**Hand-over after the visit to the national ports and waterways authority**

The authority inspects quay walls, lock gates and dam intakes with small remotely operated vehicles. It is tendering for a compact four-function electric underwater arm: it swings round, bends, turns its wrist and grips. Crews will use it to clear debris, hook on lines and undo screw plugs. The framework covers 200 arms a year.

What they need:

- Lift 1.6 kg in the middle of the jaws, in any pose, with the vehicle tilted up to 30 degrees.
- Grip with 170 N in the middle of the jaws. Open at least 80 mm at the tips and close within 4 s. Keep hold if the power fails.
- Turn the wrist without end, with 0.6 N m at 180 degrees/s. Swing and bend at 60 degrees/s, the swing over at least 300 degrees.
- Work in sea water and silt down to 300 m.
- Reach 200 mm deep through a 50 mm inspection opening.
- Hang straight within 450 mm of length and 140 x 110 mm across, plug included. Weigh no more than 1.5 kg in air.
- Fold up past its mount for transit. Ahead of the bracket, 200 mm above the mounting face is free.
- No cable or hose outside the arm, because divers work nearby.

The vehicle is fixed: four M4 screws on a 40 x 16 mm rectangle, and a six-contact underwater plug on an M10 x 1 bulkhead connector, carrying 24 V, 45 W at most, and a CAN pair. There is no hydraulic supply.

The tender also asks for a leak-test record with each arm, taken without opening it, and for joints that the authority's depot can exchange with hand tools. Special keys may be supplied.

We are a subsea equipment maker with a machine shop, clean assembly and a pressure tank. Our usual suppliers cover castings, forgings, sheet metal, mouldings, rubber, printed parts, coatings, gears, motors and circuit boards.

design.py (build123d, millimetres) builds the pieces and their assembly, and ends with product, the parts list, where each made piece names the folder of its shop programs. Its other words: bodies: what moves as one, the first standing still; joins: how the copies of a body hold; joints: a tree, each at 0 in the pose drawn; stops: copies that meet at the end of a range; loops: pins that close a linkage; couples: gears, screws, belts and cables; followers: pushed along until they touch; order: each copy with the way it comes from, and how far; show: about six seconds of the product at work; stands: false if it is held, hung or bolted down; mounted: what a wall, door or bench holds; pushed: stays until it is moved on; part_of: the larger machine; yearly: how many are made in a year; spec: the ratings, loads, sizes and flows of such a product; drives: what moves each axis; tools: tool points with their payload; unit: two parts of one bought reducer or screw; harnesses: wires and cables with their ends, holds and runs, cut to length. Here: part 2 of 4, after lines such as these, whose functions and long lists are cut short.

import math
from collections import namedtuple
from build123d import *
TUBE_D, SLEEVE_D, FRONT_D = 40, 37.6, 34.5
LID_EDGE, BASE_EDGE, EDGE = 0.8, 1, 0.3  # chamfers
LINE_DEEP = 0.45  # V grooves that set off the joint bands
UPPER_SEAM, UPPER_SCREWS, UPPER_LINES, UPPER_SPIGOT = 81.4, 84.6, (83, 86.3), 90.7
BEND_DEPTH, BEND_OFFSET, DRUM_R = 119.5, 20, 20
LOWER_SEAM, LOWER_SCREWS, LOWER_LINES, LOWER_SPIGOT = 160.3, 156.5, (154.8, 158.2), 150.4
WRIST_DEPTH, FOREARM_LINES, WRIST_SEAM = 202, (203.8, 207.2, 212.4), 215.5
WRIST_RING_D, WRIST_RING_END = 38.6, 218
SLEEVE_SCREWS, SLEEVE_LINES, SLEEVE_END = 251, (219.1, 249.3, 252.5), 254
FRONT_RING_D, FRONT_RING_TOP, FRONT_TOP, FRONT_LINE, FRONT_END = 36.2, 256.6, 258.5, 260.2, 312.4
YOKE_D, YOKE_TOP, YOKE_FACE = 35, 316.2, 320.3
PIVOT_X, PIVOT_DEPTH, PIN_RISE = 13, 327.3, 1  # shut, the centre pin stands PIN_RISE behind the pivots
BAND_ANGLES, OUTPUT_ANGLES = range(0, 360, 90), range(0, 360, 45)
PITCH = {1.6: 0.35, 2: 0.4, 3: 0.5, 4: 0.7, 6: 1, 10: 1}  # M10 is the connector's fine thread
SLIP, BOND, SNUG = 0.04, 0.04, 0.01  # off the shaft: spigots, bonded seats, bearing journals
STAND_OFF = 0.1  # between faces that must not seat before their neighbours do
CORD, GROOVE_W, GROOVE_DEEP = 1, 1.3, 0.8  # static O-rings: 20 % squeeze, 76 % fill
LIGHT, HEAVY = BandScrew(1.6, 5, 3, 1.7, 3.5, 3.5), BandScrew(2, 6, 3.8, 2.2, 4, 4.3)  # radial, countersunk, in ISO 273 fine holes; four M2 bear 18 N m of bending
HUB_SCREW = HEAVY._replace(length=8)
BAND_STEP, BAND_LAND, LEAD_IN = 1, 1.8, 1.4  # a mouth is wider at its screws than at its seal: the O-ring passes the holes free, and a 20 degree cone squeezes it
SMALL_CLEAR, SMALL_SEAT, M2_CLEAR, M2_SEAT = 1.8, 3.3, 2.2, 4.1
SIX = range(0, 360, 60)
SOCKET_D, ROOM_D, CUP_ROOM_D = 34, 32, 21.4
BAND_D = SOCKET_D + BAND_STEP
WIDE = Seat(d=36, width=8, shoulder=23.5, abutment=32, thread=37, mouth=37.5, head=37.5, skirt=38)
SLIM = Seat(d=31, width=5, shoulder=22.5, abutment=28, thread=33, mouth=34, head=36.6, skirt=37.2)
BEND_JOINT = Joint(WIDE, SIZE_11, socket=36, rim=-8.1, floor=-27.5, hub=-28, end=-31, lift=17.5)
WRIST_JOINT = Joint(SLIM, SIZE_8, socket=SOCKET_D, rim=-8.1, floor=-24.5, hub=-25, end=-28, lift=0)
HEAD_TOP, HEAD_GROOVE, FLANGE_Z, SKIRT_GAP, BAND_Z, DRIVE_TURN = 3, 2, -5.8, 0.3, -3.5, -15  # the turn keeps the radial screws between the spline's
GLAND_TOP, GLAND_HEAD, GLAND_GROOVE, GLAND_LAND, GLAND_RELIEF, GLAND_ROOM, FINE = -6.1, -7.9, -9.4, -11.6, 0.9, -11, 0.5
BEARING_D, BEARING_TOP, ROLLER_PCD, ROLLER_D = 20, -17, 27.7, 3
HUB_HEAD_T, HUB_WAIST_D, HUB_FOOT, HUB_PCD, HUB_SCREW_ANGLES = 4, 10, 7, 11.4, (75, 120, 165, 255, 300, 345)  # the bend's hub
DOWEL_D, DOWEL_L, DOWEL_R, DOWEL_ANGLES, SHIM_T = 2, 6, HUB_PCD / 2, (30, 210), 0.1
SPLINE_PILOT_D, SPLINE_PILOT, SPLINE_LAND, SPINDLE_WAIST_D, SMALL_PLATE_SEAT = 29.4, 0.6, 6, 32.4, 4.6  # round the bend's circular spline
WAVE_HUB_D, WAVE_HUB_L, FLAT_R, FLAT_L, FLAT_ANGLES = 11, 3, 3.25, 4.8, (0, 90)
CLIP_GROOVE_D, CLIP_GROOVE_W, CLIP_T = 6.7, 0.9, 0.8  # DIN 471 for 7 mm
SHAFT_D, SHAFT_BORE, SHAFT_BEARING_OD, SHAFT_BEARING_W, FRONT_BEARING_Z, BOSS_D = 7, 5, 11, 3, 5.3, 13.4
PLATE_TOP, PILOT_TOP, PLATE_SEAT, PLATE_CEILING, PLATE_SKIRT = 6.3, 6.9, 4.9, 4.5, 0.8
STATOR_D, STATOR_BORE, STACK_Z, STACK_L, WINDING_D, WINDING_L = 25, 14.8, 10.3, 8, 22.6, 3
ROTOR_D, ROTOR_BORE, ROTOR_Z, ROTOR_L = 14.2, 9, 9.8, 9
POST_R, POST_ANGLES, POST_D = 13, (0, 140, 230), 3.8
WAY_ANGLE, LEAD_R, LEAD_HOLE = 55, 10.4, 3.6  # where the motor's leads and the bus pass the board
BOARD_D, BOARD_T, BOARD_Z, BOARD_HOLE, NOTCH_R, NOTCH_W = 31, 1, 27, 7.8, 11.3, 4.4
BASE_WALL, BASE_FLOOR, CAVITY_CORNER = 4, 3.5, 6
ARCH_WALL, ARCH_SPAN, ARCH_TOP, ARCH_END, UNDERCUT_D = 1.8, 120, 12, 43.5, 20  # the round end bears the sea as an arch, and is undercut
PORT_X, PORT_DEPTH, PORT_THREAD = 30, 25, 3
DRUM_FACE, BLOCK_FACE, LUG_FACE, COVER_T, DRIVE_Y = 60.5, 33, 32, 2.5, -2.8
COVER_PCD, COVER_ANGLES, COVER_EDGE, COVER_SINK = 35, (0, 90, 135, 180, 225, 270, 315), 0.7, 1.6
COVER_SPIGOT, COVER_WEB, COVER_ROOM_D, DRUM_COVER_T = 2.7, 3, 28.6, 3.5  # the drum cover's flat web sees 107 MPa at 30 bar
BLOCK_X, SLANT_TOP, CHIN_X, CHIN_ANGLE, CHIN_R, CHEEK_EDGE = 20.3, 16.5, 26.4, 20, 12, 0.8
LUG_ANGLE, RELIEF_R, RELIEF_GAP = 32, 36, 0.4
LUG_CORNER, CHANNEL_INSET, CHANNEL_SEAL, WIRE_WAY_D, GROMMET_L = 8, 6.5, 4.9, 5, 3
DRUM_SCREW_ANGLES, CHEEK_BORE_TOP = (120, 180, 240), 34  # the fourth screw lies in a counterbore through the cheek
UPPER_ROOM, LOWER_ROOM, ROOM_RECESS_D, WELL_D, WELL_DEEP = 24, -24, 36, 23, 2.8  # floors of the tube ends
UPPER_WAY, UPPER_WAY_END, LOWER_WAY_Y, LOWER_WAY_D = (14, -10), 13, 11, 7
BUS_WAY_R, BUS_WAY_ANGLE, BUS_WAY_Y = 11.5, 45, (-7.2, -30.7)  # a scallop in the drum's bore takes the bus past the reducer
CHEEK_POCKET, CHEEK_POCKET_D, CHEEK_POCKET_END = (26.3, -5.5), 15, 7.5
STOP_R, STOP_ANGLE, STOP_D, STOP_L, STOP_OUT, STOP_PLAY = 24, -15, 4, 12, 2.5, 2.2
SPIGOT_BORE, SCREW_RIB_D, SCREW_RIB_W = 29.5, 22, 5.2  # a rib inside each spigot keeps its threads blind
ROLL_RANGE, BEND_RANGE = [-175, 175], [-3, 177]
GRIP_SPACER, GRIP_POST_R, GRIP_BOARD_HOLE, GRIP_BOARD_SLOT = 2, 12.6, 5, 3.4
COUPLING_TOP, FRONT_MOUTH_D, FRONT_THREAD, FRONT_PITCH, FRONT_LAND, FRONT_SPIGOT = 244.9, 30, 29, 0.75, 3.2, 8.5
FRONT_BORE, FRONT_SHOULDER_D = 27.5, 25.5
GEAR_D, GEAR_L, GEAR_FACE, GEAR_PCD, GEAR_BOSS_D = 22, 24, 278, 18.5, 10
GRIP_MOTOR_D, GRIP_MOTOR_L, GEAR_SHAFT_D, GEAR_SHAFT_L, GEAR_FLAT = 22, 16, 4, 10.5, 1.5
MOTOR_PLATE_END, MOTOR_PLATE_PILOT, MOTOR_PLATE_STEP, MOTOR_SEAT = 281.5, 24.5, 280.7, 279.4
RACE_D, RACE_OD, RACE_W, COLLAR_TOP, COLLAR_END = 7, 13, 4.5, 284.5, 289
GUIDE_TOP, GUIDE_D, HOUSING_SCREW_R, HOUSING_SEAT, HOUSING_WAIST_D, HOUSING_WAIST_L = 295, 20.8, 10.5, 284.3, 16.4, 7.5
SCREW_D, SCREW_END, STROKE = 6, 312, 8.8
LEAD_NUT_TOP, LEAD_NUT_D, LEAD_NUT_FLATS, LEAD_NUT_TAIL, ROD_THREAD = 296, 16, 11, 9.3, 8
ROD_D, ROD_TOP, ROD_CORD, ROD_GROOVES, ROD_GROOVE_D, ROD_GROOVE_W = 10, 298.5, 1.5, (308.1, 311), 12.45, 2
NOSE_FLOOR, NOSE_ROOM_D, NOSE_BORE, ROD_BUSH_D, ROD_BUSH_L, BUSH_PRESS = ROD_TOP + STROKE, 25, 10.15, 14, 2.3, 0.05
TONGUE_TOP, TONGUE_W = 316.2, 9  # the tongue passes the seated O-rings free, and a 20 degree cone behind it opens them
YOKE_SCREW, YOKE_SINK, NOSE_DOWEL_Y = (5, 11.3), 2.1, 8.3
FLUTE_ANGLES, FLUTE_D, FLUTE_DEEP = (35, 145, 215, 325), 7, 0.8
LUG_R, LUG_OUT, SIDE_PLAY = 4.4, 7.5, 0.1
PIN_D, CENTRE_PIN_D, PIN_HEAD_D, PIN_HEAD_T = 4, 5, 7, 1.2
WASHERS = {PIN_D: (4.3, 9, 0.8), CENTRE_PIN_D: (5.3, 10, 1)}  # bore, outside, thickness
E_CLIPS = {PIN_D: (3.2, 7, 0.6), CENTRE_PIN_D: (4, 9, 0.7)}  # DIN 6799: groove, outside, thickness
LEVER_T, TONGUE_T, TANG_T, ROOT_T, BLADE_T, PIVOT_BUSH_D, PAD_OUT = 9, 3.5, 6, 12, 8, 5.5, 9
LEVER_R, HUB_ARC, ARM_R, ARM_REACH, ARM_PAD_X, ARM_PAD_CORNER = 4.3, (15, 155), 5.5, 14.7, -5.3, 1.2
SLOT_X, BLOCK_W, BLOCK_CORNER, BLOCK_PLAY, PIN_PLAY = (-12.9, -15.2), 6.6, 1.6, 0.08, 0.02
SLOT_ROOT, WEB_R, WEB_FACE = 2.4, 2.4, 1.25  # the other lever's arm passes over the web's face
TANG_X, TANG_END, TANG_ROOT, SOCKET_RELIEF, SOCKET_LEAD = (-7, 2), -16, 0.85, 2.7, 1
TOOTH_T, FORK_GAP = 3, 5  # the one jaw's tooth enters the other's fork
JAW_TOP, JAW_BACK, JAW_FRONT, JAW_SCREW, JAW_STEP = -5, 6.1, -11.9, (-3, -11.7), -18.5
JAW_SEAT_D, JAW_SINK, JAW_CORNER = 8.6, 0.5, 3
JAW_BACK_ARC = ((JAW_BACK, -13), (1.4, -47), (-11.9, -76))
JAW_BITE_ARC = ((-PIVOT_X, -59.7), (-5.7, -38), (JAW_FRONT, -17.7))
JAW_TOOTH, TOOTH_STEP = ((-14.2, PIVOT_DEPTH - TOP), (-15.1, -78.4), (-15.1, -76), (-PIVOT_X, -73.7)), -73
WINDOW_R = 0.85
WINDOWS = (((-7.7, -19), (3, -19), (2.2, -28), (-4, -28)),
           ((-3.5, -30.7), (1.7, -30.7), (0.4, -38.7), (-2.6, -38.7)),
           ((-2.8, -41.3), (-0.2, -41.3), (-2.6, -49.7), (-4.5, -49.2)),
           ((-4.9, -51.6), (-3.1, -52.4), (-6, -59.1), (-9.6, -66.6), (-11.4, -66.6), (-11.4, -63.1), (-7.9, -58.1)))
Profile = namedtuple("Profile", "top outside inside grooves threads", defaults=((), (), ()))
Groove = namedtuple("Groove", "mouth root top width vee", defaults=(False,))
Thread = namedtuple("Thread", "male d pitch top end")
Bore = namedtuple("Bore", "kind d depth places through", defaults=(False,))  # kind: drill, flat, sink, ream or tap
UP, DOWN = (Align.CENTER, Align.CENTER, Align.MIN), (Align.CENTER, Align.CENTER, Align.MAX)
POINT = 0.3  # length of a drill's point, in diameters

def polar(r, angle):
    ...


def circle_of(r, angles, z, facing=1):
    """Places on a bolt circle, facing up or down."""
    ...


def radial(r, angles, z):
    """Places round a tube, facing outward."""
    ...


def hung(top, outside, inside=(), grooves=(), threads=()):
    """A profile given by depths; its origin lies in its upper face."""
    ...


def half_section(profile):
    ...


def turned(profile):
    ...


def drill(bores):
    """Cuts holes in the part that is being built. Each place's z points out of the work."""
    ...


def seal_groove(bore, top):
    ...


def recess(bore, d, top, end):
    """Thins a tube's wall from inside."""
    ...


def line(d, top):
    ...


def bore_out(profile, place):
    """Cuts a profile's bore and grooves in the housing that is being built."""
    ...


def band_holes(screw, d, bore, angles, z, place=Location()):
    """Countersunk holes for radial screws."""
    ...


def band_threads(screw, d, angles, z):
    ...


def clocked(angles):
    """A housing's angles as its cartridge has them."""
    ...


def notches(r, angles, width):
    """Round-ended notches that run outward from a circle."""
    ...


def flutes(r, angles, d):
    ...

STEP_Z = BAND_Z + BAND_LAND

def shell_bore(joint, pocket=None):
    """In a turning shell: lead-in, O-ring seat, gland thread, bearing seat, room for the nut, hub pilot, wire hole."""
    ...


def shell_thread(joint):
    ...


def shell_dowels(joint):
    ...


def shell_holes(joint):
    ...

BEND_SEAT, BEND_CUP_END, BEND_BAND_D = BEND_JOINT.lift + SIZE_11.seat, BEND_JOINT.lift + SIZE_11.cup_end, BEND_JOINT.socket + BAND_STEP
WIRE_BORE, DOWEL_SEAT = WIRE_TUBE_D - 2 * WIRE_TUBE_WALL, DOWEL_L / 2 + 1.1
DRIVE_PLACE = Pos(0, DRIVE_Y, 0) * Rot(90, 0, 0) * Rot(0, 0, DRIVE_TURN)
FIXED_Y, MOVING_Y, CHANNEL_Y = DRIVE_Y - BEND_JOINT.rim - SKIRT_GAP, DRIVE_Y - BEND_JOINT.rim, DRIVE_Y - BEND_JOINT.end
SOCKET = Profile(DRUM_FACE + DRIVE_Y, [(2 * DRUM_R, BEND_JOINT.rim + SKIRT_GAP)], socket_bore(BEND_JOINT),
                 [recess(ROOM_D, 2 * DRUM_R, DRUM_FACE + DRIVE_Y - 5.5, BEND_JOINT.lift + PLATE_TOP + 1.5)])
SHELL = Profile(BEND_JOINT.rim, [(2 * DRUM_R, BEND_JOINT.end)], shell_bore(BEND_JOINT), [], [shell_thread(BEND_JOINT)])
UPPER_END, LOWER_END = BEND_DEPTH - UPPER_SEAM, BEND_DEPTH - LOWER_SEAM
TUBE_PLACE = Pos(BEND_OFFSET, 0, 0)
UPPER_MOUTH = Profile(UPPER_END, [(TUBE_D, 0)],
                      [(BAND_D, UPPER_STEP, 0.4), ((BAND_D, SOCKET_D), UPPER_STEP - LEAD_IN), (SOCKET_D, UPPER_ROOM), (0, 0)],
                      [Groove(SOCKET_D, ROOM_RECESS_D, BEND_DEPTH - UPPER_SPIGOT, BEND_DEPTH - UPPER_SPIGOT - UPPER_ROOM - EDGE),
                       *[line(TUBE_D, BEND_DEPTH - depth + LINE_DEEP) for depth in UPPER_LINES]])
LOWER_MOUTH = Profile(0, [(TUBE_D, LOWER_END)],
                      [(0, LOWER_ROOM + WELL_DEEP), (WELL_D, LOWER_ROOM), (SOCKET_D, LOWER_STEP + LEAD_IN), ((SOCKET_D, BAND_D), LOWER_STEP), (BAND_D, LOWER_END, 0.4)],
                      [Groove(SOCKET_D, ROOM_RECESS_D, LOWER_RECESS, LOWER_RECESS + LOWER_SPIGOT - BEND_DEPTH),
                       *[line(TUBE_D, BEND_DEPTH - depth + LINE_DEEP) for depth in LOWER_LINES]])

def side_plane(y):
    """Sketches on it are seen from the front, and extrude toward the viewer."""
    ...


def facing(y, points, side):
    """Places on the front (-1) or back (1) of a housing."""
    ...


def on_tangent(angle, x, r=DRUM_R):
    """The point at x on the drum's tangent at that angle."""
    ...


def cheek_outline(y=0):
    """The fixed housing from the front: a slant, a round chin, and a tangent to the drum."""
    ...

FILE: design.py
def block_outline(y=0):
    """The drum with the square flat behind its cover."""
    with BuildSketch(side_plane(y)) as sketch:
        with BuildLine():
            Polyline(polar(DRUM_R, CHIN_ANGLE - 90), on_tangent(CHIN_ANGLE - 90, BLOCK_X), (BLOCK_X, DRUM_R), (0, DRUM_R))
            CenterArc((0, 0), DRUM_R, 90, 180 + CHIN_ANGLE)
        make_face()
    return sketch.sketch


def relief_outline(side, y=0):
    """What a tube end gives up to the other housing; side is 1 for the upper tube and -1 for the lower."""
    r, turn = DRUM_R + RELIEF_GAP, side * (90 - CHIN_ANGLE)
    with BuildSketch(side_plane(y)) as sketch:
        with BuildLine():
            hollow = CenterArc((0, 0), r, turn, side * 180 - turn)
            crown = CenterArc(polar(r + RELIEF_R, turn), RELIEF_R, turn + 180, side * 62)
            Polyline(crown @ 1, ((crown @ 1).X, -side * TUBE_D), (-r, -side * TUBE_D), hollow @ 1)
        make_face()
    return sketch.sketch


def lug_outline(inset=0, corner=None, y=0):
    """The moving housing's drum, drawn out between two tangents over the wire way."""
    r = DRUM_R - inset
    cos, sin = polar(1, LUG_ANGLE)
    with BuildSketch(side_plane(y)) as sketch:
        with BuildLine():
            Polyline((0, -r), (r * (1 + sin) / cos, -r), polar(r, LUG_ANGLE))
            CenterArc((0, 0), r, LUG_ANGLE, 270 - LUG_ANGLE)
        make_face()
        fillet(sketch.vertices().sort_by(Axis.X)[-1], corner or LUG_CORNER - inset)
    return sketch.sketch


def lug_point(inset):
    """The point that lies so far inside both of the lug's tangents."""
    cos, sin = polar(1, LUG_ANGLE)
    return (DRUM_R - inset) * (1 + sin) / cos, inset - DRUM_R


def slant_outline(y=0):
    """The side of the lug's upper tangent on which the moving housing lies."""
    with BuildSketch(side_plane(y)) as sketch:
        Polygon((-2, LOWER_END), (TUBE_D + 2, LOWER_END), on_tangent(LUG_ANGLE, TUBE_D + 2), polar(DRUM_R, LUG_ANGLE), (-2, 0), align=None)
    return sketch.sketch


def stop_groove(y=0):
    first = STOP_ANGLE + BEND_RANGE[0] + math.degrees(STOP_PLAY / 2 / STOP_R)
    with BuildSketch(side_plane(y)) as sketch:
        with BuildLine(mode=Mode.PRIVATE):
            path = CenterArc((0, 0), STOP_R, first, 28)
        SlotArc(path, STOP_D + STOP_PLAY)
    return sketch.sketch


def tube_stub(side):
    """A tube end with the relief that clears the other housing."""
    end = UPPER_END if side > 0 else LOWER_END
    with BuildPart() as stub:
        with Locations((BEND_OFFSET, 0, end / 2)):
            Cylinder(TUBE_D / 2, abs(end), rotation=(0, 0, -90 * side))
        extrude(relief_outline(side), TUBE_D, both=True, mode=Mode.SUBTRACT)
        rim = stub.faces().sort_by(SortBy.AREA)[-1].edges().filter_by(GeomType.LINE, reverse=True)
        chamfer([e for e in rim if abs(e.center().Z) < abs(end) - 1], CHEEK_EDGE)
        chamfer(stub.edges().sort_by(Axis.Z)[-1 if side > 0 else 0], EDGE)
    return stub.part


CHEEK_MOUTH, CHEEK_SEAT = [DRIVE_PLACE * radial(r, clocked(BAND_ANGLES), BAND_Z)[0] for r in (CHEEK_BORE_TOP, DRUM_R)]
FIXED_HOUSING_HOLES = [Bore("tap", 1.6, 3.7, facing(-DRUM_FACE, [polar(COVER_PCD / 2, a) for a in COVER_ANGLES], -1)),
                       Bore("ream", STOP_D, STOP_L - STOP_OUT + 1, facing(FIXED_Y, [polar(STOP_R, STOP_ANGLE)], 1)),
                       Bore("flat", M2_SEAT, CHEEK_BORE_TOP - DRUM_R, [CHEEK_MOUTH]),
                       Bore("drill", WIRE_WAY_D, UPPER_ROOM - UPPER_WAY_END, [Pos(*UPPER_WAY, UPPER_ROOM)]),
                       Bore("drill", CHEEK_POCKET_D, UPPER_ROOM - CHEEK_POCKET_END, [Pos(*CHEEK_POCKET, UPPER_ROOM)]),
                       band_holes(LIGHT, TUBE_D, BAND_D, OUTPUT_ANGLES, BEND_DEPTH - UPPER_SCREWS, TUBE_PLACE),
                       Bore("drill", HEAVY.hole, DRUM_R - BEND_BAND_D / 2 + 0.1, [CHEEK_SEAT], True),
                       band_holes(HEAVY, 2 * DRUM_R, BEND_BAND_D, clocked(DRUM_SCREW_ANGLES), BAND_Z, DRIVE_PLACE)]


def bus_way():
    with BuildSketch(side_plane(BUS_WAY_Y[0])) as sketch:
        with Locations(polar(BUS_WAY_R, BUS_WAY_ANGLE)):
            Circle(UNDERCUT_D / 2)
    return sketch.sketch


def make_fixed_bend_housing():
    with BuildPart() as housing:
        with Locations((BEND_OFFSET, 0, UPPER_END - 1)):
            Cylinder(TUBE_D / 2, 2 * UPPER_END, rotation=(0, 0, 90), align=DOWN)
        extrude(cheek_outline(), TUBE_D, both=True, mode=Mode.INTERSECT)
        rim = housing.faces().sort_by(SortBy.AREA)[-1].edges().filter_by(GeomType.LINE, reverse=True)
        chamfer([e for e in rim if e.center().Z < DRUM_R], CHEEK_EDGE)
        split(bisect_by=side_plane(FIXED_Y))
        with Locations((0, 0, 0)):  # the drum takes over under the axis
            Box(BEND_OFFSET, 2 * TUBE_D, TUBE_D, align=DOWN, mode=Mode.SUBTRACT)
        add(tube_stub(1))
        extrude(block_outline(FIXED_Y), BLOCK_FACE + FIXED_Y)
        with BuildSketch(side_plane(-BLOCK_FACE)):
            Circle(DRUM_R)
        extrude(amount=DRUM_FACE - BLOCK_FACE)
        bore_out(SOCKET, DRIVE_PLACE)
        extrude(bus_way(), BUS_WAY_Y[0] - BUS_WAY_Y[1], mode=Mode.SUBTRACT)
        bore_out(UPPER_MOUTH, TUBE_PLACE)
        drill(FIXED_HOUSING_HOLES)
    return housing.part


COVER_INSET = DRUM_R - COVER_PCD / 2
LUG_TIP = Vector(lug_point(LUG_CORNER))
CABLE_COVER_SCREWS = [*[polar(COVER_PCD / 2, LUG_ANGLE + k * (270 - LUG_ANGLE) / 4) for k in range(5)],
                      *[tuple(LUG_TIP + Vector(polar(LUG_CORNER - COVER_INSET, a)))[:2] for a in (-90, LUG_ANGLE)]]
LOWER_WAY = lug_point(CHANNEL_INSET + WIRE_WAY_D / 2 + 0.1)
HUB_SINKS = Bore("sink", HUB_SCREW.hole, BEND_JOINT.hub - BEND_JOINT.end, circle_of(HUB_PCD / 2, HUB_SCREW_ANGLES, BEND_JOINT.end, -1), True)
MOVING_HOUSING_HOLES = [Bore("tap", 1.6, 3.7, facing(LUG_FACE, CABLE_COVER_SCREWS, 1)),
                        Bore("drill", WIRE_WAY_D, CHANNEL_Y - LOWER_WAY_Y, facing(CHANNEL_Y, [LOWER_WAY], 1)),
                        *[bore._replace(places=[DRIVE_PLACE * p for p in bore.places]) for bore in (HUB_SINKS, shell_dowels(BEND_JOINT))],
                        Bore("drill", LOWER_WAY_D, LOWER_WAY[1] - LOWER_ROOM - 1, [Pos(LOWER_WAY[0], LOWER_WAY_Y, LOWER_ROOM) * Rot(180, 0, 0)]),
                        band_holes(HEAVY, TUBE_D, BAND_D, BAND_ANGLES, BEND_DEPTH - LOWER_SCREWS, TUBE_PLACE)]


def channel_groove(y=0):
    return lug_outline(CHANNEL_SEAL - GROOVE_W / 2, y=y) - lug_outline(CHANNEL_SEAL + GROOVE_W / 2, y=y)


def make_moving_bend_housing():
    with BuildPart() as housing:
        with Locations((BEND_OFFSET, 0, LOWER_END + 1)):
            Cylinder(TUBE_D / 2, DRUM_R - LOWER_END, rotation=(0, 0, 90), align=UP)
        split(bisect_by=side_plane(MOVING_Y), keep=Keep.BOTTOM)
        add(tube_stub(-1))
        extrude(slant_outline(), TUBE_D, both=True, mode=Mode.INTERSECT)
        extrude(lug_outline(y=LUG_FACE), LUG_FACE - MOVING_Y)
        bore_out(SHELL, DRIVE_PLACE)
        bore_out(LOWER_MOUTH, TUBE_PLACE)
        extrude(lug_outline(CHANNEL_INSET, WIRE_WAY_D / 2, LUG_FACE), LUG_FACE - CHANNEL_Y, mode=Mode.SUBTRACT)
        extrude(channel_groove(LUG_FACE), GROOVE_DEEP, mode=Mode.SUBTRACT)
        extrude(stop_groove(MOVING_Y), -STOP_OUT, mode=Mode.SUBTRACT)
        drill(MOVING_HOUSING_HOLES)
    return housing.part


def cover_holes(places, thickness=COVER_T):
    """A thicker cover has deeper seats, and so the same screws."""
    return [Bore("flat", SMALL_SEAT, COVER_SINK + thickness - COVER_T, places), Bore("drill", SMALL_CLEAR, thickness, places, True)]


COVER_GROOVE = seal_groove(ROOM_D, -0.6)
DRUM_COVER = Profile(DRUM_COVER_T, [(2 * DRUM_R, 0.8, COVER_EDGE), (2 * DRUM_R, 0, 0.2), (ROOM_D - SLIP, -COVER_SPIGOT)],
                     [(0, DRUM_COVER_T - COVER_WEB), (COVER_ROOM_D, -COVER_SPIGOT)], [COVER_GROOVE])
DRUM_COVER_HOLES = cover_holes(circle_of(COVER_PCD / 2, COVER_ANGLES, DRUM_COVER_T), DRUM_COVER_T)


def make_drum_cover():
    with BuildPart() as cover:
        revolve(half_section(DRUM_COVER), Axis.Z)
        drill(DRUM_COVER_HOLES)
    return cover.part


CABLE_COVER_HOLES = cover_holes(facing(COVER_T, CABLE_COVER_SCREWS, 1))


def make_cable_cover():
    with BuildPart() as cover:
        extrude(lug_outline(y=COVER_T), COVER_T)
        chamfer(cover.edges().group_by(Axis.Y)[-1], COVER_EDGE)
        drill(CABLE_COVER_HOLES)
    return cover.part


# ---------------------------------------------------------------- forearm and wrist

WRIST_STEP = WRIST_DEPTH - STEP_Z - STAND_OFF
FOREARM_TUBE = hung(LOWER_SPIGOT, [(SOCKET_D - SLIP, LOWER_SCREWS - BAND_LAND), (BAND_D - SLIP, LOWER_SEAM, 0.2), (TUBE_D, WRIST_SEAM - 2), (TUBE_D, WRIST_SEAM, 0.7)],
                    [(SPIGOT_BORE, LOWER_SCREWS - SCREW_RIB_W / 2), (SCREW_RIB_D, LOWER_SCREWS + SCREW_RIB_W / 2), (SPIGOT_BORE, LOWER_SEAM + 1),
                     (ROOM_D, WRIST_DEPTH - PLATE_TOP), (SOCKET_D, WRIST_STEP - LEAD_IN), ((SOCKET_D, BAND_D), WRIST_STEP),
                     (BAND_D, WRIST_DEPTH - FLANGE_Z, 0.4), (SLIM.skirt, WRIST_SEAM, 0.2)],
                    [seal_groove(SOCKET_D, LOWER_SPIGOT + 1.1), recess(ROOM_D, TUBE_D, LOWER_SEAM + 2.5, WRIST_DEPTH - PLATE_TOP - 2),
                     *[line(TUBE_D, depth - LINE_DEEP) for depth in FOREARM_LINES]])
FOREARM_TUBE_HOLES = [band_threads(HEAVY, BAND_D, BAND_ANGLES, LOWER_SPIGOT - LOWER_SCREWS),
                      band_holes(HEAVY, TUBE_D, BAND_D, BAND_ANGLES, LOWER_SPIGOT - WRIST_DEPTH + BAND_Z)]


def make_forearm_tube():
    with BuildPart() as tube:
        revolve(half_section(FOREARM_TUBE), Axis.Z)
        drill(FOREARM_TUBE_HOLES)
    return tube.part


SLEEVE_BAND_D, SLEEVE_STEP = ROOM_D + BAND_STEP, WRIST_DEPTH - SLEEVE_SCREWS + BAND_LAND + STAND_OFF
MIDDLE_SLEEVE = Profile(WRIST_JOINT.rim, [(SLIM.head - 0.1, WRIST_DEPTH - WRIST_SEAM, 0.15), (SLIM.head + 0.04, WRIST_DEPTH - WRIST_RING_END), (SLEEVE_D, WRIST_DEPTH - SLEEVE_END, 0.2)],
                        [*shell_bore(WRIST_JOINT), (ROOM_D, SLEEVE_STEP + LEAD_IN), ((ROOM_D, SLEEVE_BAND_D), SLEEVE_STEP), (SLEEVE_BAND_D, WRIST_DEPTH - SLEEVE_END, 0.4)],
                        [recess(ROOM_D, SLEEVE_D, WRIST_JOINT.end - EDGE, WRIST_DEPTH - COUPLING_TOP + 0.5),
                         *[line(SLEEVE_D, WRIST_DEPTH - depth + LINE_DEEP) for depth in SLEEVE_LINES]], [shell_thread(WRIST_JOINT)])
MIDDLE_SLEEVE_HOLES = [*shell_holes(WRIST_JOINT),
                       Bore("tap", 2, WRIST_JOINT.floor - WRIST_JOINT.end, circle_of(GRIP_POST_R, [-a for a in POST_ANGLES], WRIST_JOINT.end, -1), True),
                       band_holes(LIGHT, SLEEVE_D, SLEEVE_BAND_D, clocked(BAND_ANGLES), WRIST_DEPTH - SLEEVE_SCREWS)]


def make_middle_sleeve():
    with BuildPart() as sleeve:
        revolve(half_section(MIDDLE_SLEEVE), Axis.Z)
        drill(MIDDLE_SLEEVE_HOLES)
    return sleeve.part


WRIST_RING_TOP = WRIST_SEAM + 0.3
WRIST_RING = hung(WRIST_RING_TOP, [(WRIST_RING_D, WRIST_RING_TOP + 1.2), ((WRIST_RING_D, SLEEVE_D + 0.2), WRIST_RING_END)], [(SLIM.head, WRIST_RING_END, 0.15)])
FRONT_RING = hung(FRONT_RING_TOP, [(FRONT_RING_D, FRONT_RING_TOP + 0.9), ((FRONT_RING_D, FRONT_D), FRONT_TOP)], [(FRONT_MOUTH_D, FRONT_TOP)])


def make_wrist_ring():
    with BuildPart() as ring:
        revolve(half_section(WRIST_RING), Axis.Z)
    return ring.part


def make_front_ring():
    with BuildPart() as ring:
        revolve(half_section(FRONT_RING), Axis.Z)
    return ring.part


# ---------------------------------------------------------------- grip actuator

def make_grip_board():
    """The slip ring's JST SH plug passes its slot"""
    with BuildPart() as board:
        with BuildSketch():
            Circle(BOARD_D / 2)
            SlotCenterPoint((-GRIP_BOARD_SLOT / 2, 0), (0, 0), GRIP_BOARD_HOLE, mode=Mode.SUBTRACT)
            add(flutes(GRIP_POST_R, POST_ANGLES, M2_CLEAR), mode=Mode.SUBTRACT)
        extrude(amount=BOARD_T)
    return board.part


RELIEF_D = FRONT_THREAD - 1.1
COUPLING = hung(COUPLING_TOP, [(ROOM_D - SLIP, SLEEVE_SCREWS - BAND_LAND), (SLEEVE_BAND_D - SLIP, SLEEVE_END, 0.2), (SLEEVE_D, FRONT_RING_TOP, 0.6),
                               (FRONT_MOUTH_D - SLIP, FRONT_TOP + FRONT_LAND), (FRONT_THREAD, FRONT_TOP + FRONT_SPIGOT)],
                [(GRIP_MOTOR_D + 0.5, SLEEVE_END, 2.8), (FRONT_SHOULDER_D, FRONT_TOP + FRONT_SPIGOT)],
                [seal_groove(ROOM_D, COUPLING_TOP + 1.1), seal_groove(FRONT_MOUTH_D, FRONT_TOP + 1), Groove(FRONT_THREAD, RELIEF_D, FRONT_TOP + FRONT_LAND, GROOVE_W)],
                [Thread(True, FRONT_THREAD, FRONT_PITCH, FRONT_TOP + FRONT_LAND + GROOVE_W, FRONT_TOP + FRONT_SPIGOT)])
COUPLING_HOLES = [band_threads(LIGHT, SLEEVE_BAND_D, BAND_ANGLES, COUPLING_TOP - SLEEVE_SCREWS)]


def make_coupling():
    with BuildPart() as coupling:
        revolve(half_section(COUPLING), Axis.Z)
        drill(COUPLING_HOLES)
    return coupling.part


MOUTH_L, THREADED_L, BORED_L = FRONT_LAND + 0.5, FRONT_SPIGOT + 0.5, FRONT_SPIGOT + 2
FRONT_TUBE = hung(FRONT_TOP, [(FRONT_D, FRONT_END)],
                  [(FRONT_MOUTH_D, FRONT_TOP + MOUTH_L, 0.5), (FRONT_THREAD, FRONT_TOP + THREADED_L, 0), (FRONT_THREAD - FRONT_PITCH, FRONT_TOP + BORED_L, 0),
                   (FRONT_BORE, GEAR_FACE - 2), (FRONT_SHOULDER_D, GEAR_FACE, 0.1), (FRONT_BORE, FRONT_END - BORED_L),
                   (FRONT_THREAD - FRONT_PITCH, FRONT_END - THREADED_L, 0), (FRONT_THREAD, FRONT_END - MOUTH_L, 0), (FRONT_MOUTH_D, FRONT_END, 0.5)],
                  [recess(FRONT_BORE, FRONT_D, FRONT_TOP + BORED_L + 1, GEAR_FACE - 3), recess(FRONT_BORE, FRONT_D, HOUSING_SEAT - 1, FRONT_END - BORED_L - 1),
                   line(FRONT_D, FRONT_LINE - LINE_DEEP)],
                  [Thread(False, FRONT_THREAD, FRONT_PITCH, FRONT_TOP + MOUTH_L, FRONT_TOP + THREADED_L),
                   Thread(False, FRONT_THREAD, FRONT_PITCH, FRONT_END - THREADED_L, FRONT_END - MOUTH_L)])


def make_front_tube():
    with BuildPart() as tube:
        revolve(half_section(FRONT_TUBE), Axis.Z)
    return tube.part


NOSE_TOP, ROD_BUSH_TOP = FRONT_END - FRONT_SPIGOT, ROD_GROOVES[1] + ROD_GROOVE_W
NOSE = hung(NOSE_TOP, [(FRONT_THREAD, FRONT_END - FRONT_LAND), (FRONT_MOUTH_D - SLIP, FRONT_END + STAND_OFF), (FRONT_D, YOKE_TOP)],
            [(NOSE_ROOM_D, NOSE_FLOOR), (NOSE_BORE, ROD_GROOVES[1], 0.1), (ROD_GROOVE_D, ROD_BUSH_TOP, 0.1), (ROD_BUSH_D, YOKE_TOP, 0.2)],  # the bush closes the outer groove
            [seal_groove(FRONT_MOUTH_D, FRONT_END - 1 - GROOVE_W), Groove(FRONT_THREAD, RELIEF_D, FRONT_END - FRONT_LAND - GROOVE_W, GROOVE_W),
             Groove(NOSE_BORE, ROD_GROOVE_D, ROD_GROOVES[0], ROD_GROOVE_W)],
            [Thread(True, FRONT_THREAD, FRONT_PITCH, NOSE_TOP, FRONT_END - FRONT_LAND - GROOVE_W)])
YOKE_SCREWS = [(i * YOKE_SCREW[0], j * YOKE_SCREW[1]) for i in (-1, 1) for j in (-1, 1)]
NOSE_HOLES = [Bore("tap", 2, 3.7, [Pos(x, y, NOSE_TOP - YOKE_TOP) * Rot(180, 0, 0) for x, y in YOKE_SCREWS]),
              Bore("ream", DOWEL_D - 0.02, DOWEL_SEAT, [Pos(0, NOSE_DOWEL_Y, NOSE_TOP - NOSE_FLOOR)])]
GRIP_FLUTES = ((YOKE_D + FLUTE_D) / 2 - FLUTE_DEEP, FLUTE_ANGLES, FLUTE_D)  # for a hook spanner


def make_nose():
    """Clamps the grip cartridge on the front tube's shoulder; a dowel keeps the nut's guide in line with the yoke."""
    with BuildPart() as nose:
        revolve(half_section(NOSE), Axis.Z)
        extrude(flutes(*GRIP_FLUTES), NOSE_TOP - YOKE_TOP, mode=Mode.SUBTRACT)
        drill(NOSE_HOLES)
    return nose.part


GEAR_ANGLES, HOUSING_ANGLES = range(45, 360, 90), (0, 180)
MOTOR_PLATE = hung(GEAR_FACE, [(FRONT_BORE - 0.1, MOTOR_PLATE_STEP - STAND_OFF), (MOTOR_PLATE_PILOT - SLIP, MOTOR_PLATE_END, 0.2)],
                   [(GEAR_BOSS_D, COLLAR_TOP - RACE_W, 0.2), (RACE_OD, MOTOR_PLATE_END, 0.2)])
MOTOR_PLATE_FACE = GEAR_FACE - MOTOR_PLATE_END
MOTOR_PLATE_HOLES = [Bore("flat", M2_SEAT, MOTOR_PLATE_END - MOTOR_SEAT, circle_of(GEAR_PCD / 2, GEAR_ANGLES, MOTOR_PLATE_FACE, -1)),
                     Bore("drill", M2_CLEAR, -MOTOR_PLATE_FACE, circle_of(GEAR_PCD / 2, GEAR_ANGLES, MOTOR_PLATE_FACE, -1), True),
                     Bore("tap", 2, -MOTOR_PLATE_FACE, circle_of(HOUSING_SCREW_R, HOUSING_ANGLES, MOTOR_PLATE_FACE, -1), True)]


def make_motor_plate():
    with BuildPart() as plate:
        revolve(half_section(MOTOR_PLATE), Axis.Z)
        drill(MOTOR_PLATE_HOLES)
    return plate.part


THRUST_HOUSING = hung(MOTOR_PLATE_STEP, [(FRONT_BORE - 0.1, HOUSING_SEAT), (GUIDE_D, NOSE_FLOOR)],
                      [(MOTOR_PLATE_PILOT, MOTOR_PLATE_END, 0.2), (RACE_OD, COLLAR_END + RACE_W + SLIP), (RACE_D + 1, NOSE_FLOOR, 0)],
                      [Groove(GUIDE_D, HOUSING_WAIST_D, HOUSING_SEAT, HOUSING_WAIST_L)])

THRUST_HOUSING_HOLES = [Bore("drill", M2_CLEAR, HOUSING_SEAT - MOTOR_PLATE_END, circle_of(HOUSING_SCREW_R, HOUSING_ANGLES, MOTOR_PLATE_STEP - HOUSING_SEAT, -1), True),
                        Bore("ream", DOWEL_D + 0.03, DOWEL_SEAT, circle_of(NOSE_DOWEL_Y, [90], MOTOR_PLATE_STEP - NOSE_FLOOR, -1))]
HOUSING_NOTCHES = (HOUSING_SCREW_R + 0.7, HOUSING_ANGLES, 5.8)


def guide_slot():
    """Its flanks key the lead nut."""
    with BuildSketch() as sketch:
        Rectangle(2 * GUIDE_D, LEAD_NUT_FLATS + SIDE_PLAY)
    return sketch.sketch


def make_thrust_housing():
    with BuildPart() as housing:
        revolve(half_section(THRUST_HOUSING), Axis.Z)
        extrude(Pos(0, 0, MOTOR_PLATE_STEP - GUIDE_TOP) * guide_slot(), GUIDE_TOP - NOSE_FLOOR, mode=Mode.SUBTRACT)
        extrude(Pos(0, 0, MOTOR_PLATE_STEP - HOUSING_SEAT) * notches(*HOUSING_NOTCHES), HOUSING_SEAT - NOSE_FLOOR, mode=Mode.SUBTRACT)
        drill(THRUST_HOUSING_HOLES)
    return housing.part


SCREW_TOP, SOCKET_END = COLLAR_TOP - RACE_W + 0.2, GEAR_FACE + GEAR_SHAFT_L + 1
LEAD_SCREW = hung(SCREW_TOP, [(RACE_D - SNUG, COLLAR_TOP), (RACE_OD - 1, COLLAR_END), (RACE_D - SNUG, GUIDE_TOP - 1), (SCREW_D, SCREW_END, 0.6)],
                  [(GEAR_SHAFT_D, SOCKET_END), ((GEAR_SHAFT_D, 0), SOCKET_END + POINT * GEAR_SHAFT_D), (0, SCREW_END)],
                  [Groove(SCREW_D, 4.7, GUIDE_TOP - 1, 2)], [Thread(True, SCREW_D, PITCH[SCREW_D], GUIDE_TOP + 1, SCREW_END)])
COLLAR_MID = (COLLAR_TOP + COLLAR_END) / 2
LEAD_SCREW_HOLES = [Bore("tap", 3, (RACE_OD - 1) / 2 - 1, radial((RACE_OD - 1) / 2, [0], SCREW_TOP - COLLAR_MID), True)]


def make_lead_screw():
    with BuildPart() as screw:
        revolve(half_section(LEAD_SCREW), Axis.Z)
        drill(LEAD_SCREW_HOLES)
    return screw.part


LEAD_NUT_END = ROD_TOP + LEAD_NUT_TAIL
LEAD_NUT = hung(LEAD_NUT_TOP, [(LEAD_NUT_D, ROD_TOP), (ROD_THREAD, LEAD_NUT_END)], [(SCREW_D, LEAD_NUT_END, 0)], [Groove(ROD_THREAD, 7.35, ROD_TOP, GROOVE_W)],
                [Thread(False, SCREW_D, PITCH[SCREW_D], LEAD_NUT_TOP, LEAD_NUT_END), Thread(True, ROD_THREAD, FINE, ROD_TOP + GROOVE_W, LEAD_NUT_END)])


def make_lead_nut():
    """Screwed into the rod until its flats lie with the tongue. The guide holds the one and the levers the other, so the thread can't undo."""
    with BuildPart() as nut:
        revolve(half_section(LEAD_NUT), Axis.Z)
        Box(2 * LEAD_NUT_D, LEAD_NUT_FLATS, 2 * LEAD_NUT_D, mode=Mode.INTERSECT)
    return nut.part


PIN_DEPTH = PIVOT_DEPTH - PIN_RISE
ROD_END, ROD_BORE = PIN_DEPTH + 7, ROD_THREAD - FINE
PUSHROD = hung(ROD_TOP, [(ROD_D - 0.02, TONGUE_TOP - LEAD_IN, 0.2), ((ROD_D - 0.02, TONGUE_W), TONGUE_TOP), (TONGUE_W, ROD_END - 3.7), ((TONGUE_W, 1.6), ROD_END)],
               [(ROD_THREAD, LEAD_NUT_END + 1, 0), (ROD_BORE, SCREW_END + 0.5, 0), ((ROD_BORE, 0), SCREW_END + 0.5 + POINT * ROD_BORE), (0, ROD_END)], [],
               [Thread(False, ROD_THREAD, FINE, ROD_TOP, LEAD_NUT_END + 1)])
PUSHROD_HOLES = [Bore("ream", CENTRE_PIN_D, TONGUE_T, facing(-TONGUE_T / 2, [(0, ROD_TOP - PIN_DEPTH)], -1), True)]


def tongue_flats():
    with BuildSketch() as sketch:
        with GridLocations(0, TONGUE_T + ROD_D, 1, 2):
            Rectangle(3 * ROD_D, ROD_D)
    return sketch.sketch


def make_pushrod():
    """Of cold-drawn bar. It is round in both seals over all of its stroke, and its shoulder clears the open levers."""
    with BuildPart() as rod:
        revolve(half_section(PUSHROD), Axis.Z)
        extrude(Pos(0, 0, ROD_TOP - TONGUE_TOP) * tongue_flats(), TONGUE_TOP - ROD_END, mode=Mode.SUBTRACT)
        drill(PUSHROD_HOLES)
    return rod.part


# Pressing closes each bore by BUSH_PRESS, which leaves 0.07 of play on the rod and on the pins.
ROD_BUSH = Profile(0, [(ROD_BUSH_D + BUSH_PRESS, -ROD_BUSH_L)], [(ROD_D + 2 * BUSH_PRESS, -ROD_BUSH_L, 0.1)])
PIVOT_BUSH = Profile(LEVER_T / 2, [(PIVOT_BUSH_D + BUSH_PRESS, -LEVER_T / 2, 0.2)], [(PIN_D + 2 * BUSH_PRESS, -LEVER_T / 2, 0.1)])


def make_rod_bush():
    with BuildPart() as bush:
        revolve(half_section(ROD_BUSH), Axis.Z)
    return bush.part


def make_pivot_bush():
    with BuildPart() as bush:
        revolve(half_section(PIVOT_BUSH), Axis.Z)
    return bush.part


# ---------------------------------------------------------------- yoke and jaws

YOKE_END, YOKE_PIVOT, LUG_IN = PIVOT_DEPTH + LUG_R, YOKE_TOP - PIVOT_DEPTH, LEVER_T / 2 + SIDE_PLAY
YOKE_SPIGOT = YOKE_TOP - ROD_BUSH_TOP - ROD_BUSH_L - STAND_OFF  # centres the yoke in the nose, and backs the rod bush
YOKE = hung(YOKE_TOP, [(ROD_BUSH_D - SLIP, YOKE_TOP, 0.15), (YOKE_D, YOKE_END + 0.3)], [(ROD_D + 0.6, YOKE_END + 0.3, 0)])._replace(top=YOKE_SPIGOT)
YOKE_SEATS = [Pos(x, y, YOKE_TOP - YOKE_FACE) * Rot(180, 0, 0) for x, y in YOKE_SCREWS]
YOKE_HOLES = [Bore("flat", M2_SEAT, YOKE_SINK, YOKE_SEATS), Bore("drill", M2_CLEAR, YOKE_FACE - YOKE_TOP, YOKE_SEATS, True),
              Bore("ream", PIN_D, 2 * LUG_OUT, facing(-LUG_OUT, [(-PIVOT_X, YOKE_PIVOT), (PIVOT_X, YOKE_PIVOT)], -1), True)]


def lugs_from_below():
    with BuildSketch() as sketch:
        with GridLocations(2 * PIVOT_X, LUG_IN + LUG_OUT, 2, 2):
            Rectangle(2 * LUG_R, LUG_OUT - LUG_IN)
    return sketch.sketch


def lugs_from_front():
    with BuildSketch(Plane.XZ) as sketch:
        with GridLocations(2 * PIVOT_X, 0, 2, 1):
            SlotCenterToCenter(-2 * YOKE_PIVOT, 2 * LUG_R, rotation=90)
    return sketch.sketch


def make_yoke():
    with BuildPart() as yoke:
        extrude(lugs_from_below(), -YOKE_D)
        extrude(lugs_from_front(), YOKE_D, both=True, mode=Mode.INTERSECT)
        Cylinder(YOKE_D, 2 * (YOKE_FACE - YOKE_TOP))
        extrude(flutes(*GRIP_FLUTES), -YOKE_D, mode=Mode.SUBTRACT)
        revolve(half_section(YOKE), Axis.Z, mode=Mode.INTERSECT)
        drill(YOKE_HOLES)
    return yoke.part


def lever_hub():
    with BuildSketch() as sketch:
        with BuildLine():
            top = CenterArc((0, 0), LEVER_R, HUB_ARC[0], HUB_ARC[1] - HUB_ARC[0])
            Polyline(top @ 1, (TANG_X[0], JAW_TOP), (JAW_BACK - 0.3, JAW_TOP), top @ 0)
        make_face()
    return sketch.sketch


def lever_tang():
    with BuildSketch() as sketch:
        Polygon((TANG_X[0], JAW_TOP), (TANG_X[0], TANG_END), (TANG_X[1], TANG_END), (TANG_X[1], JAW_TOP), align=None)
        chamfer(sketch.vertices().group_by(Axis.Y)[0], 1)
        add(lever_hub())
        fillet(sketch.vertices().sort_by_distance((TANG_X[1], JAW_TOP))[0], TANG_ROOT)
    return sketch.sketch


def lever_arm():
    with BuildSketch() as sketch:
        with BuildLine():
            nose = CenterArc((-ARM_REACH, PIN_RISE), ARM_R, 90, 180)
            Polyline(nose @ 1, (0, PIN_RISE - ARM_R), polar(LEVER_R, 60), (-2, PIN_RISE + ARM_R), nose @ 0)
        make_face()
    return sketch.sketch


def arm_pad():
    """Where the arm stands out between the yoke's lugs. Its skin closes the block's pocket and ties the walls."""
    with BuildSketch() as sketch:
        with BuildLine():
            nose = CenterArc((-ARM_REACH, PIN_RISE), ARM_R, 90, 180)
            Polyline(nose @ 1, (ARM_PAD_X, PIN_RISE - ARM_R), (ARM_PAD_X, PIN_RISE + ARM_R), nose @ 0)
        make_face()
        fillet(sketch.vertices().group_by(Axis.X)[-1], ARM_PAD_CORNER)
    return sketch.sketch


def lever_web():
    """Braces the arm against the tang, and rounds the corner between them"""
    with BuildSketch() as sketch:
        with BuildLine():
            corner = CenterArc((TANG_X[0] - WEB_R, PIN_RISE - ARM_R - WEB_R), WEB_R, 90, -90)
            Polyline(corner @ 1, (0, 0), polar(LEVER_R, HUB_ARC[1]), corner @ 0)
        make_face()
    return sketch.sketch


def lever_slot():
    """The block's pocket. Toward the pivot it runs on into wider corners"""
    with BuildSketch() as sketch:
        with Locations((SLOT_X[1] - BLOCK_W / 2, PIN_RISE)):
            Rectangle(SLOT_X[0] - SLOT_X[1] + BLOCK_W + SLOT_ROOT - BLOCK_CORNER, BLOCK_W, align=(Align.MIN, Align.CENTER))
        fillet(sketch.vertices().group_by(Axis.X)[0], BLOCK_CORNER)
        fillet(sketch.vertices().group_by(Axis.X)[-1], SLOT_ROOT)
    return sketch.sketch


def pin_slot():
    with BuildSketch() as sketch:
        with Locations((sum(SLOT_X) / 2, PIN_RISE)):
            SlotCenterToCenter(SLOT_X[0] - SLOT_X[1], WASHERS[CENTRE_PIN_D][0])
    return sketch.sketch


ARM_FACE = -TONGUE_T / 2 - SIDE_PLAY
BLOCK_T = LUG_OUT + ARM_FACE - SIDE_PLAY / 2
BLOCK_HOLES = [Bore("ream", CENTRE_PIN_D + 0.03, BLOCK_T, [Pos(0, 0, BLOCK_T)], True)]


def make_slide_block():
    """Turns on the centre pin and slides in a lever's pocket."""
    with BuildPart() as block:
        with BuildSketch():
            RectangleRounded(BLOCK_W - BLOCK_PLAY, BLOCK_W - BLOCK_PLAY, BLOCK_CORNER)
        extrude(amount=BLOCK_T)
        drill(BLOCK_HOLES)
    return block.part


LEVER_HOLES = [Bore("ream", PIVOT_BUSH_D, LEVER_T, [Pos(0, 0, LEVER_T / 2)], True), Bore("drill", 4.1, TANG_T, [Pos(*JAW_SCREW, TANG_T / 2)], True)]


def make_lever():
    with BuildPart() as lever:
        extrude(lever_hub(), LEVER_T / 2, both=True)
        extrude(lever_tang(), TANG_T / 2, both=True)
        extrude(Pos(0, 0, -TANG_T / 2) * lever_web(), WEB_FACE + TANG_T / 2)
        extrude(Pos(0, 0, -LEVER_T / 2) * lever_arm(), ARM_FACE + LEVER_T / 2)
        extrude(Pos(0, 0, -PAD_OUT) * arm_pad(), ARM_FACE + PAD_OUT)
        extrude(lever_slot(), -LUG_OUT, mode=Mode.SUBTRACT)
        extrude(pin_slot(), -PAD_OUT, mode=Mode.SUBTRACT)
        drill(LEVER_HOLES)
    return lever.part


def jaw_outline():
    with BuildSketch() as sketch:
        with BuildLine():
            Polyline(JAW_BITE_ARC[-1], (JAW_FRONT, JAW_TOP), (JAW_BACK, JAW_TOP), JAW_BACK_ARC[0])
            ThreePointArc(*JAW_BACK_ARC)
            Polyline(JAW_BACK_ARC[-1], *JAW_TOOTH, JAW_BITE_ARC[0])
            ThreePointArc(*JAW_BITE_ARC)
        make_face()
        fillet(sketch.vertices().group_by(Axis.Y)[-1], JAW_CORNER)
    return sketch.sketch


def jaw_windows():
    with BuildSketch() as sketch:
        for corners in WINDOWS:
            Polygon(*corners[::-1], align=None)
        fillet(sketch.vertices(), WINDOW_R)
    return sketch.sketch


def jaw_socket():
    """Fits the lever's tang on all four sides; the cutter runs out past each corner"""
    width = TANG_X[1] - TANG_X[0] + SLIP
    with BuildSketch(side_plane(JAW_TOP)) as sketch:
        with Locations((sum(TANG_X) / 2, 0)):
            Rectangle(width, TANG_T + SLIP)
            with GridLocations(width - SOCKET_RELIEF, 0, 2, 1):
                SlotCenterToCenter(TANG_T + SLIP, SOCKET_RELIEF, rotation=90)
    return sketch.sketch


def socket_mouth(wider=0, y=JAW_TOP):
    """The socket's lead-in, which clears the fillet at the tang's root"""
    with BuildSketch(side_plane(y)) as sketch:
        with Locations((sum(TANG_X) / 2, 0)):
            RectangleRounded(TANG_X[1] - TANG_X[0] + 2 * wider, TANG_T + 2 * wider, 0.4 + wider)
    return sketch.sketch


def web_room():
    """A notch in the socket's mouth, for the lever's web"""
    with BuildSketch(side_plane(JAW_TOP)) as sketch:
        with Locations((TANG_X[0], 0)):
            SlotCenterToCenter(TANG_T + SLIP, SOCKET_RELIEF, rotation=90)
    return sketch.sketch


JAW_HOLES = [Bore("flat", JAW_SEAT_D, JAW_SINK, [Pos(*JAW_SCREW, ROOT_T / 2), Pos(*JAW_SCREW, -ROOT_T / 2) * Rot(180, 0, 0)]),
             Bore("drill", 4.1, ROOT_T, [Pos(*JAW_SCREW, ROOT_T / 2)], True)]
SOCKET_FLOOR, WEB_FLOOR = TANG_END - 0.5, PIN_RISE - ARM_R - WEB_R


def jaw_with(gaps):
    """gaps: (from, to) across the blade, where its tooth is cut away."""
    with BuildPart() as jaw:
        extrude(jaw_outline(), ROOT_T / 2, both=True)
        extrude(jaw_windows(), ROOT_T, both=True, mode=Mode.SUBTRACT)
        for y, low, high in ((JAW_STEP, BLADE_T / 2, ROOT_T), (JAW_STEP, -ROOT_T, -BLADE_T / 2), *[(TOOTH_STEP, *gap) for gap in gaps]):
            with Locations((0, y, low)):
                Box(TUBE_D, 2 * TUBE_D, high - low, align=(Align.CENTER, Align.MAX, Align.MIN), mode=Mode.SUBTRACT)
        extrude(jaw_socket(), JAW_TOP - SOCKET_FLOOR, mode=Mode.SUBTRACT)
        extrude(web_room(), JAW_TOP - WEB_FLOOR, mode=Mode.SUBTRACT)
        loft([socket_mouth(SOCKET_LEAD), socket_mouth(y=JAW_TOP - SOCKET_LEAD)], ruled=True, mode=Mode.SUBTRACT)
        drill(JAW_HOLES)
    return jaw.part


def make_jaw():
    return jaw_with([(TOOTH_T / 2, BLADE_T), (-BLADE_T, -TOOTH_T / 2)])


def make_forked_jaw():
    return jaw_with([(-FORK_GAP / 2, FORK_GAP / 2)])


PIN_GRIPS = {d: 2 * (face + WASHERS[d][2]) + SIDE_PLAY for d, face in ((PIN_D, LUG_OUT), (CENTRE_PIN_D, PAD_OUT))}


def pin_profile(d):
    """A headed pin of cold-drawn bar, 400 MPa proof, with the groove for its DIN 6799 clip."""
    groove, _, clip = E_CLIPS[d]
    return Profile(PIN_HEAD_T, [(PIN_HEAD_D, 0), (d - PIN_PLAY, -PIN_GRIPS[d] - 2)], [], [Groove(d, groove, -PIN_GRIPS[d], clip + 0.05)])


PIVOT_PIN, CENTRE_PIN = pin_profile(PIN_D), pin_profile(CENTRE_PIN_D)


def make_pivot_pin():
    with BuildPart() as pin:
        revolve(half_section(PIVOT_PIN), Axis.Z)
    return pin.part


def make_centre_pin():
    """Overhangs the tongue on both sides, and carries a slide block on each."""
    with BuildPart() as pin:
        revolve(half_section(CENTRE_PIN), Axis.Z)
    return pin.part


# ---------------------------------------------------------------- bought parts

def ring(bore, d, low, high, edge=0.15):
    return turned(Profile(high, [(d, low, edge)], [(bore, low, edge)]))


def hexagon(across, z):
    with BuildSketch(Plane.XY.offset(z)) as sketch:
        RegularPolygon(across / 2, 6, major_radius=False)
    return sketch.sketch


def make_cap_screw(d, length):
    head = {1.6: 3, 2: 3.8}[d]
    with BuildPart() as screw:
        revolve(half_section(Profile(d, [(head, d / 2, d / 10), (head, 0, 0), (d, -length, d / 8)])), Axis.Z)
        extrude(hexagon(1.5, d), -0.55 * d, mode=Mode.SUBTRACT)
    return screw.part


def make_band_screw(size):
    with BuildPart() as screw:
        revolve(half_section(Profile(0, [((size.head, size.d), (size.d - size.head) / 2), (size.d, -size.length, 0.2)])), Axis.Z)
        extrude(hexagon(1.3, 0), -0.35 * size.d, mode=Mode.SUBTRACT)
    return screw.part


def make_button_screw(d, length):
    with BuildPart() as screw:
        with BuildSketch(Plane.XZ):
            with BuildLine():
                side = Polyline((0.4 * d, 0.55 * d), (0, 0.55 * d), (0, -length), (d / 2, -length), (d / 2, 0), (0.95 * d, 0), (0.95 * d, 0.08 * d))
                RadiusArc(side @ 1, side @ 0, -d)
            make_face()
        revolve(axis=Axis.Z)
        extrude(hexagon(d / 2 + 0.5, 0.55 * d), -0.4 * d, mode=Mode.SUBTRACT)
    return screw.part


def make_set_screw(d, length):
    with BuildPart() as screw:
        revolve(half_section(Profile(0, [(d, -length, d / 8)])), Axis.Z)
        extrude(hexagon({2: 0.9, 3: 1.5}[d], 0), -0.4 * length, mode=Mode.SUBTRACT)
    return screw.part


def make_lock_nut():
    with BuildPart() as nut:
        extrude(hexagon(7, 0), 3.2)
        Cylinder(3.45, 5, align=UP)
        fillet(nut.edges().sort_by(Axis.Z)[-1], 0.6)
        Hole(2)
    return nut.part


def make_e_clip(groove, d, thickness):
    with BuildPart() as clip:
        with BuildSketch():
            Circle(d / 2)
            Circle(groove / 2, mode=Mode.SUBTRACT)
            Rectangle(d, 0.84 * groove, align=(Align.MIN, Align.CENTER), mode=Mode.SUBTRACT)
        extrude(amount=thickness)
    return clip.part


def make_circlip():
    r = CLIP_GROOVE_D / 2
    with BuildPart() as clip:
        with BuildSketch():
            with Locations((0, 0.3)):
                Circle(r + 1.1)
            Rectangle(5.8, 2 * r, align=(Align.CENTER, Align.MAX))
            Circle(r + 3.1, mode=Mode.INTERSECT)
            Circle(r, mode=Mode.SUBTRACT)
            Rectangle(1.4, 3 * r, align=(Align.CENTER, Align.MAX), mode=Mode.SUBTRACT)
            with Locations((-1.8, -4.9), (1.8, -4.9)):
                Circle(0.6, mode=Mode.SUBTRACT)
        extrude(amount=CLIP_T)
    return clip.part


def make_test_plug():
    with BuildPart() as plug:
        add(make_button_screw(PORT_THREAD, BASE_WALL))
        add(ring(PORT_THREAD + 1, 6.9, 0, 0.6, 0))
    return plug.part


def make_stop_pin():
    """The crests of its grooves are drawn as a swelling"""
    return turned(Profile(STOP_L, [((STOP_D - 0.4, STOP_D), STOP_L - 0.5), ((STOP_D, STOP_D + 0.06), STOP_L / 2), ((STOP_D + 0.06, STOP_D), STOP_OUT + 0.5), (STOP_D, 0)]))


def make_o_ring(bore, cord=CORD):
    with BuildPart() as o_ring:
        Torus((bore + cord) / 2, cord / 2)
    return o_ring.part


def make_laid_o_ring(outline):
    """An O-ring as it lies in a groove that isn't round."""
    path = outline.wire()
    with BuildPart() as o_ring:
        with BuildSketch(Plane(path @ 0, z_dir=path % 0)):
            Circle(CORD / 2)
        sweep(path=path)
    return o_ring.part


def make_inner_ring(bore, d, width):
    return ring(bore, bore + 0.33 * (d - bore), 0, width)


def make_outer_ring(bore, d, width):
    """With its balls or rollers, which lie below the faces."""
    lip = d - 0.28 * (d - bore)
    return turned(Profile(width, [(d, 0, 0.15)], [(lip, width - 0.3, 0), (bore + 0.33 * (d - bore) + 0.1, 0.3, 0), (lip, 0, 0)]))


def make_output_outer_ring():
    p, h, c = ROLLER_PCD / 2, ROLLER_D * 0.707, WIDE.width / 2
    with BuildPart() as outer:
        with BuildSketch(Plane.XZ):
            with BuildLine():  # the V is the rollers' track
                Polyline((p + 0.25, 0), (WIDE.d / 2, 0), (WIDE.d / 2, WIDE.width), (p + 0.25, WIDE.width), (p + 0.25, c + h), (p + 0.25 + h, c), (p + 0.25, c - h), close=True)
            make_face()
        revolve(axis=Axis.Z)
        chamfer(outer.edges().filter_by(GeomType.CIRCLE).group_by(SortBy.RADIUS)[-1], WIDE.width * 0.05)
        with BuildSketch(Plane.XZ):  # the seam between its halves
            with Locations((WIDE.d / 2, c)):
                Rectangle(0.8, WIDE.width * 0.04)
        revolve(axis=Axis.Z, mode=Mode.SUBTRACT)
    return outer.part


def make_output_inner_ring():
    p, h, c = ROLLER_PCD / 2, ROLLER_D * 0.707, WIDE.width / 2
    with BuildPart() as inner:
        with BuildSketch(Plane.XZ):
            with BuildLine():  # the row of crossed rollers is drawn as one ridge on this ring
                Polyline((BEARING_D / 2, 0), (p - 0.25, 0), (p - 0.25, c - h), (p, c - h), (p + h, c), (p, c + h), (p - 0.25, c + h), (p - 0.25, WIDE.width),
                         (BEARING_D / 2, WIDE.width), close=True)
            make_face()
        revolve(axis=Axis.Z)
        chamfer(inner.edges().filter_by(GeomType.CIRCLE).group_by(SortBy.RADIUS)[0], WIDE.width * 0.05)
    return inner.part


def make_thrust_race(bore, d, width, washer):
    """The washer that turns with the shaft, and the cage; the other washer lies on z = 0."""
    return turned(Profile(width, [(d - 0.2, width - washer, 0.15), (d - 0.6, washer, 0)], [(bore, width - washer, 0.15), (bore + 0.4, washer, 0)]))


def make_circular_spline(gear, pilot=0):
    with BuildPart() as spline:
        add(ring(gear.teeth + 0.05, gear.d, gear.seat, gear.top))
        if pilot:
            add(ring(gear.teeth + 0.3, SPLINE_PILOT_D - SNUG, gear.seat - pilot, gear.top + pilot, 0.1))
        with Locations(*[polar(gear.pcd / 2, angle) for angle in gear.angles]):
            Hole(gear.hole / 2)
    return spline.part


def make_flexspline(gear):
    r, boss, wall, end = gear.teeth / 2 - 0.05, gear.boss_d / 2, 0.3, gear.cup_end
    with BuildPart() as cup:
        with BuildSketch(Plane.XZ):
            Polygon((gear.bore / 2, end), (boss, end), (boss, end + 0.5), (r - 0.8, end + 0.5), (r, end + 1.3), (r, gear.top), (r - wall, gear.top),
                    (r - wall, end + 1.4), (r - 0.9, end + 0.5 + wall), (boss, end + 0.5 + wall), (boss, end + gear.boss_t), (gear.bore / 2, end + gear.boss_t), align=None)
        revolve(axis=Axis.Z)
        with PolarLocations(gear.cup_pcd / 2, len(SIX)):
            Hole(M2_CLEAR / 2)
    return cup.part


def wave_screws(gear, r=WAVE_HUB_D / 2):
    return radial(r, FLAT_ANGLES, gear.seat - WAVE_HUB_L / 2)


def make_wave_generator(gear):
    top, end = gear.top - 0.4, gear.seat - WAVE_HUB_L
    with BuildPart() as plug:
        revolve(half_section(Profile(FRONT_BEARING_Z, [(8.6, top, 0), (gear.teeth - 0.8, gear.seat), (WAVE_HUB_D, end, 0.1)], [(SHAFT_D, end, 0.1)])), Axis.Z)
        add(ring(gear.teeth - 4.8, gear.teeth - 2.5, top - 1, top, 0), mode=Mode.SUBTRACT)  # between the races of its thin bearing
        drill([Bore("tap", 2, 2.4, wave_screws(gear), True)])
    return plug.part


def make_stator(gear):
    top = STACK_Z + STACK_L + gear.longer
    with BuildPart() as stator:
        add(ring(STATOR_BORE + 0.8, WINDING_D, STACK_Z - WINDING_L, top + WINDING_L, 0.6))
        with PolarLocations(WINDING_D / 2, 12, start_angle=15 + WAY_ANGLE):  # between the twelve coils
            Box(WINDING_D / 2, 0.6, 2 * BOARD_Z, mode=Mode.SUBTRACT)
        add(ring(STATOR_BORE, STATOR_D, STACK_Z, top))
    return stator.part


def make_rotor(gear):
    return ring(ROTOR_BORE, ROTOR_D, ROTOR_Z, ROTOR_Z + ROTOR_L + gear.longer, 0.2)
